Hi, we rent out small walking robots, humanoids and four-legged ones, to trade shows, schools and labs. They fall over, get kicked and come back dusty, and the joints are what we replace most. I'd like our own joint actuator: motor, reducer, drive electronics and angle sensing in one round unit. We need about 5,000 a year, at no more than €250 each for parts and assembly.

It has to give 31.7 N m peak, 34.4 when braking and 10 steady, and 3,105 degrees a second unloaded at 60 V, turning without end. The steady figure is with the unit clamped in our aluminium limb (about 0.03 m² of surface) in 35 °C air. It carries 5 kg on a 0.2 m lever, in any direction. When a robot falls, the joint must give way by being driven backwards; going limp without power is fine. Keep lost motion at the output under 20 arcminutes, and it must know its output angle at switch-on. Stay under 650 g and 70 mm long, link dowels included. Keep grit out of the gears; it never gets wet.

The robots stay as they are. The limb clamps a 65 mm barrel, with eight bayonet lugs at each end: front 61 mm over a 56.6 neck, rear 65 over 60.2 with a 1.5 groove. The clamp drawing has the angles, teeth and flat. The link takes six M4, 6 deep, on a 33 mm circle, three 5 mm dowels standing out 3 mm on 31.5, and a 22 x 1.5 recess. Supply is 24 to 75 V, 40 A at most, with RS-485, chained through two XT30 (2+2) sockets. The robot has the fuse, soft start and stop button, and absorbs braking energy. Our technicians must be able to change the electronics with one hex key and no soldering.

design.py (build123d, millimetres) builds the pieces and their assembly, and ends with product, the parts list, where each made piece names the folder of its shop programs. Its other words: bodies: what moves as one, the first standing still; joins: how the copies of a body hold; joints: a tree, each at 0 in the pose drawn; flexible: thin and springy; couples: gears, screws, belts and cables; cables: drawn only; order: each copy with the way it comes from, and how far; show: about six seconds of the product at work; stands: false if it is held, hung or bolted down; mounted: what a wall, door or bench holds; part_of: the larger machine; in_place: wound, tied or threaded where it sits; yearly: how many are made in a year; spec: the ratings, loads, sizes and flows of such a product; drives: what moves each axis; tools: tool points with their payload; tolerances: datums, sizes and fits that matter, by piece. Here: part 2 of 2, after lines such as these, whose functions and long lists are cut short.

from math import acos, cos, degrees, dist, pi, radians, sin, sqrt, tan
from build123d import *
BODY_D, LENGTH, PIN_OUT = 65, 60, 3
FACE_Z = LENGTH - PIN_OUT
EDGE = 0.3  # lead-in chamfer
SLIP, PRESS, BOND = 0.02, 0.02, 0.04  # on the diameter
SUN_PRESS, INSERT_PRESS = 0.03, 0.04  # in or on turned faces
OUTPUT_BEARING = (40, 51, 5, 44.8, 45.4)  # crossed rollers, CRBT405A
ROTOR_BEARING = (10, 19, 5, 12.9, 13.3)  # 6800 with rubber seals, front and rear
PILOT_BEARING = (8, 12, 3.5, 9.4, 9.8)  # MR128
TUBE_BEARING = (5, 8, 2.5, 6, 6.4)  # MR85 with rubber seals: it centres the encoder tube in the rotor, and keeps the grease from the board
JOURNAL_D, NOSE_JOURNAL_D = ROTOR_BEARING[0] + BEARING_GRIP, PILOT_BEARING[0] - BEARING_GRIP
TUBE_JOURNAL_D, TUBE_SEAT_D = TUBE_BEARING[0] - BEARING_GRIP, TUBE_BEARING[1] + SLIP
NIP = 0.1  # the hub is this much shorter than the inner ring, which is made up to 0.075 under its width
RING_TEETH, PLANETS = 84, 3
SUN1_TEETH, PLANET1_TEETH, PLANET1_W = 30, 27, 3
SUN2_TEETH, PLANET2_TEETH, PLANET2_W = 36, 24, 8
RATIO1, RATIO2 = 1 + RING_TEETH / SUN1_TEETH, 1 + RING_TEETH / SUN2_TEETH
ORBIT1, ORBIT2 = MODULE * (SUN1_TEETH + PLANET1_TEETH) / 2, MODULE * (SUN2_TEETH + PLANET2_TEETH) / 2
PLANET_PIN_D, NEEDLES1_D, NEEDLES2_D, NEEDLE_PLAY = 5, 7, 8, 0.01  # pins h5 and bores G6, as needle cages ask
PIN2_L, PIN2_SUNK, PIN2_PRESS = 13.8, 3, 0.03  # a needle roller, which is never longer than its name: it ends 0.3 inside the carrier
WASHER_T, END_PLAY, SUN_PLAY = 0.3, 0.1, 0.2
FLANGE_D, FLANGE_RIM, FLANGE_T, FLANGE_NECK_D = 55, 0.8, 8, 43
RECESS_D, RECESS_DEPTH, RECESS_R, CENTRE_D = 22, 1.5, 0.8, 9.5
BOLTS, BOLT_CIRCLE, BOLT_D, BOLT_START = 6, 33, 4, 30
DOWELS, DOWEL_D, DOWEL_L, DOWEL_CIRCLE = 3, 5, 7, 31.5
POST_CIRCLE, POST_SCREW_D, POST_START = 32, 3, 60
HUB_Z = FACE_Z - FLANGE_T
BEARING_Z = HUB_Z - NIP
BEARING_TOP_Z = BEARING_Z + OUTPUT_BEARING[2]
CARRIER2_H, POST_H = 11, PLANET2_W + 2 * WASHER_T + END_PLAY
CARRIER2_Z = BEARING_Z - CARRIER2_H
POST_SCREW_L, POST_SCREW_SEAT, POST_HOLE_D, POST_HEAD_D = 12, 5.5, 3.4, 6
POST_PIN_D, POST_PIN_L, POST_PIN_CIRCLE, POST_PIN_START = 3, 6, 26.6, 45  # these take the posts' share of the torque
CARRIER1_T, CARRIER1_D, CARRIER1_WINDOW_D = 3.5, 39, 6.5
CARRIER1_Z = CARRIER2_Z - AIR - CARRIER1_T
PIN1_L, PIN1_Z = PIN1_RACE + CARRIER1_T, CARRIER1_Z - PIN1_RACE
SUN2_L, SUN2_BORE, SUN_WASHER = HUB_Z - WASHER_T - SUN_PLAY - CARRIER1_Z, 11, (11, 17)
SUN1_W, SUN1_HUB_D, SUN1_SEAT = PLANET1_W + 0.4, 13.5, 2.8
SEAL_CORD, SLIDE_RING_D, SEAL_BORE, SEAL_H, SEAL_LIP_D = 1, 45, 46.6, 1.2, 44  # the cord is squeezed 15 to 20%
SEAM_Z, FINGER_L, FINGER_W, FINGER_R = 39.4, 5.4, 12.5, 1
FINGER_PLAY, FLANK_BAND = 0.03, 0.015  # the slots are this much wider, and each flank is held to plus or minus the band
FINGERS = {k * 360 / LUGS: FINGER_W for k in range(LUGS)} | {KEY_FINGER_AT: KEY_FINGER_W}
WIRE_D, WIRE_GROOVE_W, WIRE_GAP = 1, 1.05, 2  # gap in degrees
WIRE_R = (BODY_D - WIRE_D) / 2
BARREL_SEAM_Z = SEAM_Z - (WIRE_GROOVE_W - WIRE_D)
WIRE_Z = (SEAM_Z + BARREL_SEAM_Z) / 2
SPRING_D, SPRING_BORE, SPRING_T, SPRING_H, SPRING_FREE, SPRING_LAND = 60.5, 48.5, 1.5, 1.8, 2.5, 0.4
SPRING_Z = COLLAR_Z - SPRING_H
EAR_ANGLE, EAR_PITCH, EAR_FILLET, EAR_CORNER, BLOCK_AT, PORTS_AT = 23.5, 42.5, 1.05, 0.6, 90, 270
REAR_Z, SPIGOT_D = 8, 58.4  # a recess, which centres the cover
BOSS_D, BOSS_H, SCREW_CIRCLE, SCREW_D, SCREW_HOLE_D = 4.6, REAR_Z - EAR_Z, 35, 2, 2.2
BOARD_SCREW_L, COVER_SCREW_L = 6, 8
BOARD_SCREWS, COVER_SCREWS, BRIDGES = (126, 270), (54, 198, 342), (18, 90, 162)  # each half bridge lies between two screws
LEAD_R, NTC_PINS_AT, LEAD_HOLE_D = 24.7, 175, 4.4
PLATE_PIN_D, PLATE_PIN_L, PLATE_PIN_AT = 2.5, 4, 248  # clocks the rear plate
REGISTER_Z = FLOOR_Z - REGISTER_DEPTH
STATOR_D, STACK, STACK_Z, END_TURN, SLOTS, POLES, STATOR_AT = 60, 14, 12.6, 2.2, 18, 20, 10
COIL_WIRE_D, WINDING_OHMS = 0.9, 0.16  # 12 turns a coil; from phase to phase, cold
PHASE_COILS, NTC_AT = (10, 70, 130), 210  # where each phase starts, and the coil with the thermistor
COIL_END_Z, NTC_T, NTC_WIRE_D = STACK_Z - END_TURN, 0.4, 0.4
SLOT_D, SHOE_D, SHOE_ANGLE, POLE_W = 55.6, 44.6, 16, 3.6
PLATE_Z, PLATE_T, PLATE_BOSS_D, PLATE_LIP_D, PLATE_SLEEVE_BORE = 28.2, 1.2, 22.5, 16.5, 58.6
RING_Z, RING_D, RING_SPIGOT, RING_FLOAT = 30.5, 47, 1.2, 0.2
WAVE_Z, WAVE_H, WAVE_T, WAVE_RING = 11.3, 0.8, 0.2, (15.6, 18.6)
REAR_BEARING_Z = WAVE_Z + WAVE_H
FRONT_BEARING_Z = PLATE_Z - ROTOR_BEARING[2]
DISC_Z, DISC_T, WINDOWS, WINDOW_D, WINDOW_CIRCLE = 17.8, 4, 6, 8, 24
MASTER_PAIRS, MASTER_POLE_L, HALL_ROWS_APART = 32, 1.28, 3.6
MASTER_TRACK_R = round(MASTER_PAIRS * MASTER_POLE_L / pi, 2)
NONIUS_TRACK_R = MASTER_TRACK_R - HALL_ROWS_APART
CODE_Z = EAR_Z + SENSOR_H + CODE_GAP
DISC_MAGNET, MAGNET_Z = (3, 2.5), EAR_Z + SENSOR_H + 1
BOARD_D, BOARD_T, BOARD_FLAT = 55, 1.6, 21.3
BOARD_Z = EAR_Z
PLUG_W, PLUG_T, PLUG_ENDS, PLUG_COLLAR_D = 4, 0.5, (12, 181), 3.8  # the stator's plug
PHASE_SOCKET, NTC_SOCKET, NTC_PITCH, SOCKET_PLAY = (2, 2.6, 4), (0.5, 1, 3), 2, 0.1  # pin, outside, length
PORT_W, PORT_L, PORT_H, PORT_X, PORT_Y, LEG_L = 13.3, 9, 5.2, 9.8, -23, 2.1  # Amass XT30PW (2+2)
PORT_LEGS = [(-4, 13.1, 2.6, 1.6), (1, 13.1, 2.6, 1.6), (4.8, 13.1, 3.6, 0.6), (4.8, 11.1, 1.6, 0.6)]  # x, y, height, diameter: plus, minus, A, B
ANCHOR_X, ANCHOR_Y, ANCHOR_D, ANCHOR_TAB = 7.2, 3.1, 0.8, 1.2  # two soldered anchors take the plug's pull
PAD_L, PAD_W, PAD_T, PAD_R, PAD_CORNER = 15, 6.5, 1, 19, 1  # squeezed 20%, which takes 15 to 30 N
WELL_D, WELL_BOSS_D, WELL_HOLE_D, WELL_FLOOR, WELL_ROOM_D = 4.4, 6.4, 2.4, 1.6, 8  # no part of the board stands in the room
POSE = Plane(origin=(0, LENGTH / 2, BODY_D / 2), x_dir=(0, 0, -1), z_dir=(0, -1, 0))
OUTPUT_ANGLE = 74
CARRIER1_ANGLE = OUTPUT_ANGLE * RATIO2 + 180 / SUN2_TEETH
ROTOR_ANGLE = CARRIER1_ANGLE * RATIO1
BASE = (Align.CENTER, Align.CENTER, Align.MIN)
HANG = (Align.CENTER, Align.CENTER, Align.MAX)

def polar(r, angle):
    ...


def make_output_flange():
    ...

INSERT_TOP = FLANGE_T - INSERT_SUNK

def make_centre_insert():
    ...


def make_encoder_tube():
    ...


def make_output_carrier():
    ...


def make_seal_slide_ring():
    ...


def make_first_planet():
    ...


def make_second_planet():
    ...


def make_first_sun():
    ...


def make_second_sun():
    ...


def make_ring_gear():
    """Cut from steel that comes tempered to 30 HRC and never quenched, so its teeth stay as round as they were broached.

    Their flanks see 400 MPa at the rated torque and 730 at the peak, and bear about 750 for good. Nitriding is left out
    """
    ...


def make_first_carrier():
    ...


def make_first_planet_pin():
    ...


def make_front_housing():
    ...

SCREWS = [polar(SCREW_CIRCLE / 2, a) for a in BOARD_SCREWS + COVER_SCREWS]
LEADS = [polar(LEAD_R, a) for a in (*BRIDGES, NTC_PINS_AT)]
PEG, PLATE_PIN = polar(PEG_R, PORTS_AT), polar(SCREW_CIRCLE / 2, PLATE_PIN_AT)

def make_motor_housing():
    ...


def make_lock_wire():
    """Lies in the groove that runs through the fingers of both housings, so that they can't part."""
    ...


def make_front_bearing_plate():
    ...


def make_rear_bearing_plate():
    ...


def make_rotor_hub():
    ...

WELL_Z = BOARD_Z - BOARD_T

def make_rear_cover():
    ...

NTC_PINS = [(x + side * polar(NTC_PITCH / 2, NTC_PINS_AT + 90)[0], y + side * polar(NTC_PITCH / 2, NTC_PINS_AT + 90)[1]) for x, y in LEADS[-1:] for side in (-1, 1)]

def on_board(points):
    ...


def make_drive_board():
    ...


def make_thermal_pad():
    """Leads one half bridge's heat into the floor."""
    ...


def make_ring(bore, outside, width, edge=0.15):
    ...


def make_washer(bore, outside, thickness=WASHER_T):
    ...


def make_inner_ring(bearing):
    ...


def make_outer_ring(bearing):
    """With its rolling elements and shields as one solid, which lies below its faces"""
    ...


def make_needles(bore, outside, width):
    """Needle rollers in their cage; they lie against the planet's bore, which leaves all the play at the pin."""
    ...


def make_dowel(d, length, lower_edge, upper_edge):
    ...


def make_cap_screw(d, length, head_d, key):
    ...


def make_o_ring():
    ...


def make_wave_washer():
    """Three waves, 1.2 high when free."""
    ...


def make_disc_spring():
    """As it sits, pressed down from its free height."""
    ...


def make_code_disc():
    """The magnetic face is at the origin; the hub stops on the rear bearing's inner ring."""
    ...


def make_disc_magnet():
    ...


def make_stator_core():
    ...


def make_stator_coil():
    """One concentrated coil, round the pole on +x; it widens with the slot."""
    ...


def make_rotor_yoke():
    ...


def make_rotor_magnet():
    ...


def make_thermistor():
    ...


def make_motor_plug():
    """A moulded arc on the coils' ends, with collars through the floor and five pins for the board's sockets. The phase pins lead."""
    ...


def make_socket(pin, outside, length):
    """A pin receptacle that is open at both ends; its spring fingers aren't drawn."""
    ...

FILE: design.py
def make_port():
    """Right-angle socket: its mouth is at the origin and looks toward -y, its legs bend down into the board."""
    middle = Plane.XZ.offset(0).shift_origin((0, 0, PORT_H / 2))
    with BuildPart() as port:
        Box(PORT_W, PORT_L, PORT_H, align=(Align.CENTER, Align.MIN, Align.MIN))
        with BuildSketch(middle) as mouth:
            Rectangle(PORT_W - 1.2, PORT_H - 1.2)
            chamfer(mouth.vertices().group_by(Axis.X)[0], 1.2)  # keys the plug
            with Locations([(x, height - PORT_H / 2) for x, _, height, _ in PORT_LEGS[:2]]):
                Circle(1, mode=Mode.SUBTRACT)
            with Locations([(x, height - PORT_H / 2) for x, _, height, _ in PORT_LEGS[2:]]):
                Circle(0.3, mode=Mode.SUBTRACT)
        extrude(amount=2 - PORT_L, mode=Mode.SUBTRACT)
        for x, y, height, d in PORT_LEGS:
            with BuildLine() as leg:
                FilletPolyline((x, PORT_L, height), (x, y, height), (x, y, -LEG_L), radius=d)
            with BuildSketch(Plane.XY.offset(-LEG_L)):
                with Locations((x, y)):
                    Circle(d / 2)
            sweep(path=leg.line)
        with Locations([(side * ANCHOR_X, ANCHOR_Y) for side in (-1, 1)]):
            Box(ANCHOR_TAB, ANCHOR_TAB, ANCHOR_TAB, align=BASE)
            Cylinder(ANCHOR_D / 2, LEG_L, align=HANG)
    return port.part


def up(z, angle=0):
    return POSE.location * Pos(0, 0, z) * Rot(0, 0, angle)


def orbit(radius, carrier_angle, z, teeth=None):
    """The three places on a carrier; with teeth, each is turned to mesh with the ring."""
    angles = [carrier_angle + k * 360 / PLANETS for k in range(PLANETS)]
    return [up(z) * Pos(*polar(radius, a)) * Rot(0, 0, a * (1 - RING_TEETH / teeth) if teeth else a) for a in angles]


PLANET1_Z, PLANET2_Z = PIN1_Z + WASHER_T + END_PLAY / 2, BEARING_Z - POST_H + WASHER_T + (END_PLAY + NIP) / 2
FLIP = Rot(0, 180, 0)

if __name__ == "__main__":
    planet1, planet2, pin1, pin2 = make_first_planet(), make_second_planet(), make_first_planet_pin(), make_dowel(PLANET_PIN_D, PIN2_L, 0.4, 0.4)
    needles1, needles2 = make_needles(PLANET_PIN_D, NEEDLES1_D, PLANET1_W), make_needles(PLANET_PIN_D, NEEDLES2_D, PLANET2_W)
    washer = make_washer(PLANET_PIN_D + 0.05, 2 * PLANET_PIN_D)
    coil, magnet, port, dowel = make_stator_coil(), make_rotor_magnet(), make_port(), make_dowel(DOWEL_D, DOWEL_L, 0.5, EDGE)
    post_screw, post_pin = make_cap_screw(POST_SCREW_D, POST_SCREW_L, 5.5, 2.5), make_dowel(POST_PIN_D, POST_PIN_L, 0.5, 0.5)
    board_screw, cover_screw = (make_cap_screw(SCREW_D, length, 3.8, 1.5) for length in (BOARD_SCREW_L, COVER_SCREW_L))
    pad, phase_socket, ntc_socket = make_thermal_pad(), make_socket(*PHASE_SOCKET), make_socket(*NTC_SOCKET)
    rotor, board = up(CODE_Z, ROTOR_ANGLE), up(BOARD_Z) * FLIP
    assembly = Compound(children=[
        up(REAR_Z) * make_motor_housing(),  # Motor housing-1
        up(SEAM_Z) * make_front_housing(),  # Front housing-1
        up(WIRE_Z, PORTS_AT) * make_lock_wire(),  # Lock wire-1
        up(0) * make_rear_cover(),  # Rear cover-1
        up(RING_Z) * make_ring_gear(),  # Ring gear-1
        up(SPRING_Z) * make_disc_spring(),  # Disc spring-1
        up(PLATE_Z) * make_front_bearing_plate(),  # Front bearing plate-1
        up(REGISTER_Z) * make_rear_bearing_plate(),  # Rear bearing plate-1
        up(REAR_Z) * Pos(*PLATE_PIN) * make_dowel(PLATE_PIN_D, PLATE_PIN_L, 0.25, 0.25),  # Plate dowel-1
        up(STACK_Z, STATOR_AT) * make_stator_core(),  # Stator core-1
        *[up(STACK_Z + STACK / 2, STATOR_AT + k * 360 / SLOTS) * coil for k in range(SLOTS)],  # Stator coil
        up(COIL_END_Z, NTC_AT) * Pos(LEAD_R, 0) * make_thermistor(),  # Thermistor-1
        up(COIL_END_Z) * make_motor_plug(),  # Motor plug-1
        up(WAVE_Z) * make_wave_washer(),  # Wave washer-1
        up(REAR_BEARING_Z) * make_outer_ring(ROTOR_BEARING),  # Rear bearing outer ring-1
        up(FRONT_BEARING_Z) * make_outer_ring(ROTOR_BEARING),  # Front bearing outer ring-1
        up(BEARING_Z) * make_ring(OUTPUT_BEARING[4], *OUTPUT_BEARING[1:3]),  # Output bearing outer ring-1
        up(BEARING_TOP_Z + SEAL_H) * FLIP * make_seal_slide_ring(),  # Seal slide ring-1
        up(BEARING_TOP_Z + SEAL_H - SEAL_CORD / 2) * make_o_ring(),  # Seal O-ring-1
        *[up(BOARD_Z, a) * Pos(PAD_R, 0) * pad for a in BRIDGES],  # Thermal pad
        board * make_drive_board(),  # Drive board-1
        *[board * Pos(x, PORT_Y, BOARD_T) * port for x in (-PORT_X, PORT_X)],  # Port
        *[board * Pos(x, y) * phase_socket for x, y in on_board(LEADS[:-1])],  # Phase socket
        *[board * Pos(x, y) * ntc_socket for x, y in on_board(NTC_PINS)],  # Thermistor socket
        *[up(WELL_Z) * Pos(x, y) * FLIP * board_screw for x, y in SCREWS[:len(BOARD_SCREWS)]],  # Board screw
        *[up(WELL_Z - WELL_FLOOR) * Pos(x, y) * FLIP * cover_screw for x, y in SCREWS[len(BOARD_SCREWS):]],  # Cover screw
        rotor * make_rotor_hub(),  # Rotor hub-1
        up(STACK_Z) * make_rotor_yoke(),  # Rotor yoke-1
        *[up(STACK_Z, k * 360 / POLES) * magnet for k in range(POLES)],  # Rotor magnet
        up(CODE_Z) * make_code_disc(),  # Rotor encoder magnet-1
        up(DISC_Z) * make_outer_ring(TUBE_BEARING),  # Tube bearing outer ring-1
        up(REAR_BEARING_Z) * make_inner_ring(ROTOR_BEARING),  # Rear bearing inner ring-1
        up(FRONT_BEARING_Z) * make_inner_ring(ROTOR_BEARING),  # Front bearing inner ring-1
        up(CARRIER1_Z) * make_inner_ring(PILOT_BEARING),  # Pilot bearing inner ring-1
        up(PLATE_Z, ROTOR_ANGLE) * make_first_sun(),  # First sun-1
        up(CARRIER1_Z + CARRIER1_T, CARRIER1_ANGLE) * Rot(180, 0, 0) * make_first_carrier(),  # First carrier-1
        up(CARRIER1_Z, CARRIER1_ANGLE) * make_second_sun(),  # Second sun-1
        up(CARRIER1_Z) * make_outer_ring(PILOT_BEARING),  # Pilot bearing outer ring-1
        *[place * pin1 for place in orbit(ORBIT1, CARRIER1_ANGLE, PIN1_Z)],  # First planet pin
        *[place * washer for z in (PIN1_Z, CARRIER1_Z - WASHER_T) for place in orbit(ORBIT1, CARRIER1_ANGLE, z)],  # First planet washer
        *[place * needles1 for place in orbit(ORBIT1, CARRIER1_ANGLE, PLANET1_Z)],  # First needle cage
        *[place * planet1 for place in orbit(ORBIT1, CARRIER1_ANGLE, PLANET1_Z, PLANET1_TEETH)],  # First planet
        up(FACE_Z, OUTPUT_ANGLE) * make_output_flange(),  # Output flange-1
        *[place * dowel for place in orbit(DOWEL_CIRCLE / 2, OUTPUT_ANGLE, LENGTH - DOWEL_L)],  # Dowel
        up(BEARING_Z) * make_inner_ring(OUTPUT_BEARING),  # Output bearing inner ring-1
        up(CARRIER2_Z, OUTPUT_ANGLE) * make_output_carrier(),  # Output carrier-1
        *[place * FLIP * post_screw for place in orbit(POST_CIRCLE / 2, OUTPUT_ANGLE + POST_START, CARRIER2_Z + POST_SCREW_SEAT)],  # Carrier screw
        *[place * post_pin for place in orbit(POST_PIN_CIRCLE / 2, OUTPUT_ANGLE + POST_PIN_START, HUB_Z - POST_PIN_L / 2)],  # Carrier dowel
        *[place * pin2 for place in orbit(ORBIT2, OUTPUT_ANGLE, HUB_Z + PIN2_SUNK - PIN2_L)],  # Second planet pin
        *[place * washer for z in (BEARING_Z - POST_H, HUB_Z - WASHER_T) for place in orbit(ORBIT2, OUTPUT_ANGLE, z)],  # Second planet washer
        *[place * needles2 for place in orbit(ORBIT2, OUTPUT_ANGLE, PLANET2_Z)],  # Second needle cage
        *[place * planet2 for place in orbit(ORBIT2, OUTPUT_ANGLE, PLANET2_Z, PLANET2_TEETH)],  # Second planet
        up(HUB_Z - WASHER_T) * make_washer(*SUN_WASHER),  # Sun washer-1
        up(HUB_Z) * make_centre_insert(),  # Centre insert-1
        up(MAGNET_Z) * make_encoder_tube(),  # Encoder tube-1
        up(DISC_Z) * make_inner_ring(TUBE_BEARING),  # Tube bearing inner ring-1
        up(MAGNET_Z) * make_disc_magnet(),  # Output encoder magnet-1
    ])


def copies(name, count):
    return [f"{name}-{k + 1}" for k in range(count)]


def made(name, material, finish):
    return {name: {"folder": name.lower().replace(" ", "_"), "material": material, "finish": finish}}


def bearing(name, bought, grams):
    return {f"{name} {side} ring": {"bought": bought, "finish": "steel", "grams": g, "material": "bearing steel 100Cr6"} for side, g in zip(("inner", "outer"), grams)}


def rings(name):
    return [f"{name} inner ring-1", f"{name} outer ring-1"]


def spot(x, y, z):
    return list(POSE.from_local_coords((x, y, z)))


def way(x, y, z):
    return list(POSE.from_local_coords((x, y, z)) - POSE.origin)


def put(names, end=0, travel=0):
    names = [names] if isinstance(names, str) else names
    return {"put": names, "from": way(0, 0, end), "travel": travel} if end else {"put": names}


def hinge(name, on, at=(0, 0), z=0):
    return {"name": name, "type": "hinge", "on": on, "moves": name, "at": spot(*at, z), "axis": way(0, 0, FRONT)}


def lead(d, finish, start, end):
    """A wire that runs round the axis, between two places (radius, angle, z)."""
    sense = 1 if end[1] > start[1] else -1
    return {"d": d, "finish": finish, "through": [["housing", spot(*polar(r, a), z), way(*polar(sense, a + 90), 0)] for r, a, z in (start, end)]}


def flank_bands(seam, wider=0):
    """Both flanks of each finger or slot, beside the wire's groove."""
    return [{"at": list((Rot(0, 0, angle) * Pos(WIRE_R - WIRE_D, side * (width + wider) / 2, seam + WIRE_D)).position), "place": FLANK_BAND}
            for angle, width in FINGERS.items() for side in (-1, 1)]


def seat(d, z, size):
    return {"at": [d / 2, 0, z], "size": size}


PHASE_WIRES = [lead(COIL_WIRE_D, "copper", ((SHOE_D - COIL_WIRE_D) / 2, coil, COIL_END_Z + END_TURN / 2), (LEAD_R - (PLUG_W + COIL_WIRE_D) / 2, pin, COIL_END_Z - PLUG_T / 2))
               for coil, pin in zip(PHASE_COILS, BRIDGES)]
NTC_WIRES = [lead(NTC_WIRE_D, "white rubber", *[(LEAD_R + side * NTC_PITCH / 2, a, COIL_END_Z - NTC_T / 2) for a in (NTC_AT - 3, PLUG_ENDS[1])]) for side in (-1, 1)]
STATOR = f"frameless motor stator 6014, 18 slots, star, 60 V 40 A peak, 109 rpm/V, {WINDING_OHMS} ohm"
ROTOR = "frameless motor rotor 6014, 20 poles, N45SH on a steel yoke"
SEALED_6800 = "sealed ball bearing 6800-2RS 10 x 19 x 5", (1.7, 3.7)
GEAR_STEEL, BLACK = "case-hardening steel 16MnCr5", "#15161c anodised aluminium"
EACH = range(1, PLANETS + 1)
SOLDERED = [*copies("Port", 2), *copies("Phase socket", len(BRIDGES)), *copies("Thermistor socket", len(NTC_PINS))]
FRONT, REAR = 1, -1

product = {
    "name": "Robot joint actuator",
    "yearly": 5000,
    "part_of": "legged or humanoid robot",
    "stands": False,
    "mounted": ["Motor housing-1"],
    "pieces": {
        **made("Motor housing", "aluminium 6061-T6", BLACK),
        **made("Front housing", "aluminium 6061-T6", BLACK),
        **made("Lock wire", "spring steel", "blackened steel"),
        **made("Rear cover", "PA6-GF30", "#15161c plastic"),
        **made("Ring gear", "alloy steel 42CrMo4", "steel"),
        **made("Front bearing plate", "aluminium 6061-T6", "aluminium"),
        **made("Rear bearing plate", "aluminium 6061-T6", "aluminium"),
        **made("Thermal pad", "silicone", "#7f9fc0 rubber"),
        **made("Drive board", "FR4", "green"),
        **made("Rotor hub", "aluminium 7075-T6", "aluminium"),
        **made("First sun", GEAR_STEEL, "steel"),
        **made("First planet", GEAR_STEEL, "steel"),
        **made("First planet pin", GEAR_STEEL, "steel"),
        **made("First carrier", "alloy steel 42CrMo4", "steel"),
        **made("Second sun", GEAR_STEEL, "steel"),
        **made("Second planet", GEAR_STEEL, "steel"),
        **made("Output flange", "aluminium 7075-T6", "aluminium"),  # anodised without dye
        **made("Output carrier", "aluminium 7075-T6", "aluminium"),
        **made("Centre insert", "stainless steel 303", "stainless steel"),
        **made("Encoder tube", "aluminium 6061-T6", BLACK),
        **made("Seal slide ring", "PTFE", "white plastic"),
        "Stator core": {"bought": STATOR, "material": "electrical steel M270-35A", "finish": "#3f6b3a paint", "grams": 88},
        "Stator coil": {"bought": STATOR, "material": "copper", "finish": "copper", "grams": 2.9},
        "Rotor yoke": {"bought": ROTOR, "material": "steel C45", "finish": "blackened steel", "grams": 22},
        "Rotor magnet": {"bought": ROTOR, "material": "neodymium", "finish": "nickel", "grams": 1},
        "Thermistor": {"bought": "thin-film NTC thermistor 10 k, 150 C, with leads", "finish": "#c98a2b plastic"},
        "Rotor encoder magnet": {"bought": f"nonius magnet disc 29 x 10, rubber ferrite on a steel hub, master track of {MASTER_PAIRS} pole pairs on diameter "
                                           f"{2 * MASTER_TRACK_R:g}, nonius track of {MASTER_PAIRS - 1} on diameter {2 * NONIUS_TRACK_R:g}",
                                 "material": "stainless steel 430", "finish": "blackened steel", "grams": 6.5},
        "Output encoder magnet": {"bought": "disc magnet 3 x 2.5, diametric, for a 15-bit absolute encoder", "material": "neodymium", "finish": "nickel", "grams": 0.13},
        **bearing("Output bearing", "crossed roller bearing CRBT405A 40 x 51 x 5", (10, 13)),
        **bearing("Front bearing", *SEALED_6800),
        **bearing("Rear bearing", *SEALED_6800),
        **bearing("Pilot bearing", "ball bearing MR128ZZ 8 x 12 x 3.5", (0.4, 0.6)),
        **bearing("Tube bearing", "sealed ball bearing MR85-2RS 5 x 8 x 2.5", (0.15, 0.25)),
        "First needle cage": {"bought": "needle roller cage 5 x 7 x 3, made to order", "material": "bearing steel 100Cr6", "finish": "steel", "grams": 0.3},
        "Second needle cage": {"bought": "needle roller cage K5x8x8", "material": "bearing steel 100Cr6", "finish": "steel", "grams": 1},
        "First planet washer": {"bought": "hardened shim washer DIN 988 5 x 10 x 0.3", "material": "spring steel", "finish": "steel"},
        "Second planet washer": {"bought": "hardened shim washer DIN 988 5 x 10 x 0.3", "material": "spring steel", "finish": "steel"},
        "Sun washer": {"bought": "hardened shim washer DIN 988 11 x 17 x 0.3", "material": "spring steel", "finish": "steel"},
        "Disc spring": {"bought": f"disc spring DIN EN 16983 {SPRING_D} x {SPRING_BORE} x {SPRING_T}, {SPRING_FREE} high free", "material": "spring steel", "finish": "blackened steel"},
        "Second planet pin": {"bought": "hardened and ground needle roller ISO 3096 5 h5 x 13.8 h13", "material": "bearing steel 100Cr6", "finish": "steel"},
        "Dowel": {"bought": "hardened and ground dowel 5 m6 x 7", "material": "stainless steel 420", "finish": "stainless steel"},
        "Carrier dowel": {"bought": "hardened and ground dowel DIN 6325 3 m6 x 6", "material": "bearing steel 100Cr6", "finish": "steel"},
        "Plate dowel": {"bought": f"ISO2338 {PLATE_PIN_D}x{PLATE_PIN_L}", "finish": "steel"},
        "Wave washer": {"bought": "wave spring washer 15.6 x 18.6 x 0.2, 1.2 high free", "material": "spring steel", "finish": "blackened steel", "flexible": True},
        "Seal O-ring": {"bought": "ORING 45x1", "material": "rubber NBR", "finish": "black rubber"},
        "Motor plug": {"bought": "five-pole pin plug for the 6014 winding, 3 x 2 mm for 40 A peak and 2 x 0.5 mm", "material": "PBT-GF30", "finish": "black plastic", "grams": 1},
        "Phase socket": {"bought": "solder-in pin receptacle for 2 mm pins, 30 A steady", "material": "brass C360", "finish": "gold"},
        "Thermistor socket": {"bought": "solder-in pin receptacle for 0.5 mm pins", "material": "brass C360", "finish": "gold"},
        "Port": {"bought": "socket XT30PW (2+2), 40 A peak, power and RS-485", "material": "PA6", "finish": "black plastic", "grams": 1.6},
        "Carrier screw": {"bought": f"ISO4762 M{POST_SCREW_D}x{POST_SCREW_L}", "finish": "blackened steel"},
        "Board screw": {"bought": f"ISO4762 M{SCREW_D}x{BOARD_SCREW_L}", "finish": "blackened steel"},
        "Cover screw": {"bought": f"ISO4762 M{SCREW_D}x{COVER_SCREW_L}", "finish": "blackened steel"},
    },
    "bodies": {
        "housing": ["Motor housing-1"],
        # Thrust washers are free to creep round on their pins and collar
        "output": ["Output flange-1", "Output bearing inner ring-1", "Output carrier-1", "Sun washer-1", "Centre insert-1", "Encoder tube-1", "Output encoder magnet-1",
                   "Tube bearing inner ring-1", *copies("Dowel", DOWELS), *copies("Carrier screw", PLANETS), *copies("Carrier dowel", PLANETS), *copies("Second planet pin", PLANETS),
                   *copies("Second planet washer", 2 * PLANETS)],
        "first carrier": ["First carrier-1", "Second sun-1", "Pilot bearing outer ring-1", *copies("First planet pin", PLANETS), *copies("First planet washer", 2 * PLANETS)],
        "rotor": ["Rotor hub-1", "Rotor yoke-1", *copies("Rotor magnet", POLES), "Rotor encoder magnet-1", "First sun-1",
                  "Rear bearing inner ring-1", "Front bearing inner ring-1", "Pilot bearing inner ring-1", "Tube bearing outer ring-1"],
        **{f"first planet {k}": [f"First planet-{k}", f"First needle cage-{k}"] for k in EACH},
        **{f"second planet {k}": [f"Second planet-{k}", f"Second needle cage-{k}"] for k in EACH},
    },
    "joins": [
        ["Stator core-1", "Motor housing-1", "press"],  # a shrink fit, into the housing at 120 C
        ["Motor plug-1", "Stator coil-5", "glue"],
        ["Thermistor-1", "Stator coil-11", "glue"],
        ["Output bearing outer ring-1", "Front housing-1", "press"],
        ["Ring gear-1", "Front housing-1", "glue"],  # it sets after the housings are closed, under the disc spring's load
        *[["Lock wire-1", name, "tie"] for name in ("Front housing-1", "Motor housing-1")],
        ["Rear bearing plate-1", "Motor housing-1", "glue"],  # it stays in place while the board is changed
        ["Plate dowel-1", "Rear bearing plate-1", "press"],
        ["Front bearing outer ring-1", "Front bearing plate-1", "glue"],  # the rear one slides, under the wave washer's preload
        *[[name, "Drive board-1", "solder"] for name in SOLDERED],
        *[[name, "Motor housing-1", "glue"] for name in copies("Thermal pad", len(BRIDGES))],  # the sheet comes with an adhesive back
        ["Rotor yoke-1", "Rotor hub-1", "glue"],
        ["Rotor encoder magnet-1", "Rotor hub-1", "glue"],
        ["Rear bearing inner ring-1", "Rotor hub-1", "press"],
        ["Front bearing inner ring-1", "Rotor hub-1", "press"],
        ["Tube bearing outer ring-1", "Rotor hub-1", "glue"],  # retaining compound
        ["First sun-1", "Rotor hub-1", "press"],
        ["First sun-1", "Rotor hub-1", "glue"],  # retaining compound on the flats
        ["Second sun-1", "First carrier-1", "press"],
        ["Pilot bearing outer ring-1", "Second sun-1", "glue"],  # the carrier's grip closes this seat by 0.01
        *[[f"First planet pin-{k}", "First carrier-1", "press"] for k in EACH],
        *[[f"Second planet pin-{k}", "Output flange-1", "press"] for k in EACH],
        *[[name, "Output flange-1", "press"] for name in copies("Dowel", DOWELS) + copies("Carrier dowel", PLANETS)],
        ["Centre insert-1", "Output flange-1", "press"],
        ["Encoder tube-1", "Centre insert-1", "glue"],  # it sets with the far end in its bearing
        ["Output encoder magnet-1", "Encoder tube-1", "glue"],
        # The screws hold by their threads: this glue is thread locker, which also seals the three holes through the flange
        *[[name, "Output flange-1", "glue"] for name in copies("Carrier screw", PLANETS)],
        *[[name, "Rear bearing plate-1", "glue"] for name in copies("Board screw", len(BOARD_SCREWS)) + copies("Cover screw", len(COVER_SCREWS))],
    ],
    "joints": [
        hinge("output", "housing", z=HUB_Z),
        hinge("first carrier", "housing", z=CARRIER1_Z),  # its bearing sits on the rotor's nose, not in the housing
        hinge("rotor", "housing", z=DISC_Z),
        *[hinge(f"second planet {k}", "output", polar(ORBIT2, OUTPUT_ANGLE + (k - 1) * 360 / PLANETS), PLANET2_Z) for k in EACH],
        *[hinge(f"first planet {k}", "first carrier", polar(ORBIT1, CARRIER1_ANGLE + (k - 1) * 360 / PLANETS), PLANET1_Z) for k in EACH],
    ],
    "couples": [
        *[{"follows": f"second planet {k}", "drive": "output", "ratio": -RING_TEETH / PLANET2_TEETH, "between": [f"Second planet-{k}", "Ring gear-1"]} for k in EACH],
        {"follows": "first carrier", "drive": "output", "ratio": RATIO2, "between": ["Second sun-1", "Second planet-1"]},
        *[{"follows": f"first planet {k}", "drive": "first carrier", "ratio": -RING_TEETH / PLANET1_TEETH, "between": [f"First planet-{k}", "Ring gear-1"]} for k in EACH],
        {"follows": "rotor", "drive": "first carrier", "ratio": RATIO1, "between": ["First sun-1", "First planet-1"]},
    ],

    # 10 N m take 8 A rms and heat the winding by 15 W, or 21 W when hot. With 0.03 m2 of limb the case runs 38 K over the air; bare, it holds 7 N m so.
    "drives": [{"joint": "output", "by": ["Stator core-1", "Rotor yoke-1"], "rated": 10, "peak": 31.7, "speed": 3105, "brake": False}],
    "tools": [{"on": "Output flange-1", "at": spot(0, 0, FACE_Z), "payload_kg": 5}],
    # VBUS: 24 to 75 V, 40 A peak, from the robot's supply into either port, and on through the other. Fuse, stop button and soft start are the robot's:
    # ports are plugged with the supply off, and the supply takes the braking energy. If the bus passes 76 V, the low switches short the winding instead.
    # 12 V, 0.3 A: step-down converter from VBUS, for the gate driver. 5 V, 0.3 A: a second one, from 12 V, for the rotor's encoder.
    # 3.3 V, 0.15 A: regulator from 5 V, for controller, output encoder and RS-485.
    # Motor: three half bridges on VBUS, each with a shunt and a socket; one lead a phase, from the winding to its pin of the motor plug.
    # Winding thermistor: two leads to the same plug, and on to a divider at the controller. Both encoder chips sit on the board. There is no brake and no fan.
    "cables": PHASE_WIRES + NTC_WIRES,
    "order": [
        put("Motor housing-1"),
        {"group": "stator", "steps": [put(["Stator core-1", *copies("Stator coil", SLOTS)]), put(["Thermistor-1", "Motor plug-1"], REAR, 5)]},
        put("@stator", FRONT, 45),
        {"group": "rear plate", "steps": [put("Rear bearing plate-1"), put("Plate dowel-1", REAR, 10)]},
        put("@rear plate", FRONT, 40),
        put("Wave washer-1", FRONT, 40),
        {"group": "rotor", "steps": [
            put("Rotor hub-1"),
            put(["Rotor yoke-1", *copies("Rotor magnet", POLES)], FRONT, 30),
            put(rings("Tube bearing"), REAR, 15),
            put(rings("Rear bearing"), REAR, 10),
            put(rings("Front bearing"), FRONT, 20)]},
        put("@rotor", FRONT, 40),
        put("Front bearing plate-1", FRONT, 25),
        put("First sun-1", FRONT, 20),
        put("Rotor encoder magnet-1", REAR, 10),
        {"group": "first stage", "steps": [
            put("First carrier-1"),
            put("Second sun-1", FRONT, 10),
            put(rings("Pilot bearing"), REAR, 10),
            *[{"group": f"planet {k}", "steps": [
                put(f"First planet pin-{k}"),
                *[put(name, FRONT, 10) for name in (f"First planet washer-{k}", f"First needle cage-{k}", f"First planet-{k}", f"First planet washer-{k + PLANETS}")]]} for k in EACH],
            *[put(f"@planet {k}", REAR, 10) for k in EACH]]},
        put("@first stage", FRONT, 20),
        put("Disc spring-1", FRONT, 15),
        {"group": "flange", "steps": [
            put("Output flange-1"),
            put("Centre insert-1", REAR, 10),
            put(copies("Second planet pin", PLANETS), REAR, 10),
            put(copies("Carrier dowel", PLANETS), REAR, 15),
            put(copies("Dowel", DOWELS), FRONT, 10)]},
        {"group": "gear head", "steps": [
            put("Front housing-1"),
            put("Seal O-ring-1", REAR, 25),
            put("Seal slide ring-1", REAR, 25),
            put(rings("Output bearing"), REAR, 25),
            put("@flange", FRONT, 25),
            put("Sun washer-1", REAR, 25),
            put(copies("Second planet washer", 2 * PLANETS)[PLANETS:], REAR, 25),
            put(copies("Second needle cage", PLANETS), REAR, 25),
            put(copies("Second planet", PLANETS), REAR, 25),
            put(copies("Second planet washer", PLANETS), REAR, 25),
            put("Output carrier-1", REAR, 25),
            put(copies("Carrier screw", PLANETS), REAR, 30),
            put("Ring gear-1", REAR, 20)]},
        put("@gear head", FRONT, 25),  # greased, turned until the teeth find each other, and pressed home with 2.5 kN
        {"put": ["Lock wire-1"], "in_place": "opened"},
        {"group": "tube", "steps": [put("Encoder tube-1"), put("Output encoder magnet-1", REAR, 10)]},
        put("@tube", FRONT, 55),
        put(copies("Thermal pad", len(BRIDGES)), REAR, 10),
        {"group": "board", "steps": [put("Drive board-1"), put(SOLDERED, REAR, 10)]},
        put("@board", REAR, 10),
        put(copies("Board screw", len(BOARD_SCREWS)), REAR, 15),
        put("Rear cover-1", REAR, 12),
        put(copies("Cover screw", len(COVER_SCREWS)), REAR, 15),
    ],
    "tolerances": {
        "Motor housing": {"features": flank_bands(BARREL_SEAM_Z - REAR_Z)},
        "Front housing": {"features": flank_bands(0, FINGER_PLAY)},
        "Rotor hub": {"features": [seat(JOURNAL_D, PLATE_Z + SUN1_SEAT / 2 - CODE_Z, "h6"), seat(TUBE_SEAT_D, DISC_Z + TUBE_BEARING[2] / 2 - CODE_Z, [0, BOND])]},
        "Centre insert": {"features": [seat(CENTRE_D + INSERT_PRESS, INSERT_TOP / 2, "h7")]},
        "Output flange": {"features": [seat(CENTRE_D, INSERT_TOP / 2 - FLANGE_T, "H7")]},
    },
    "show": [{"move": {"output": 90}, "seconds": 1.2}, {"move": {"output": -90}, "seconds": 1.6}, {"move": {"output": 0}, "seconds": 0.8},
             {"move": {"output": 360}, "seconds": 2.4}],
    "spec": {"size": [BODY_D, LENGTH, BODY_D], "grams": 535, "volts": 60, "mates": [["Output flange-1", f"PCD {BOLT_CIRCLE}"]],
             "loads": [{"joint": "output", "newton_metres": 34.4}]},
}
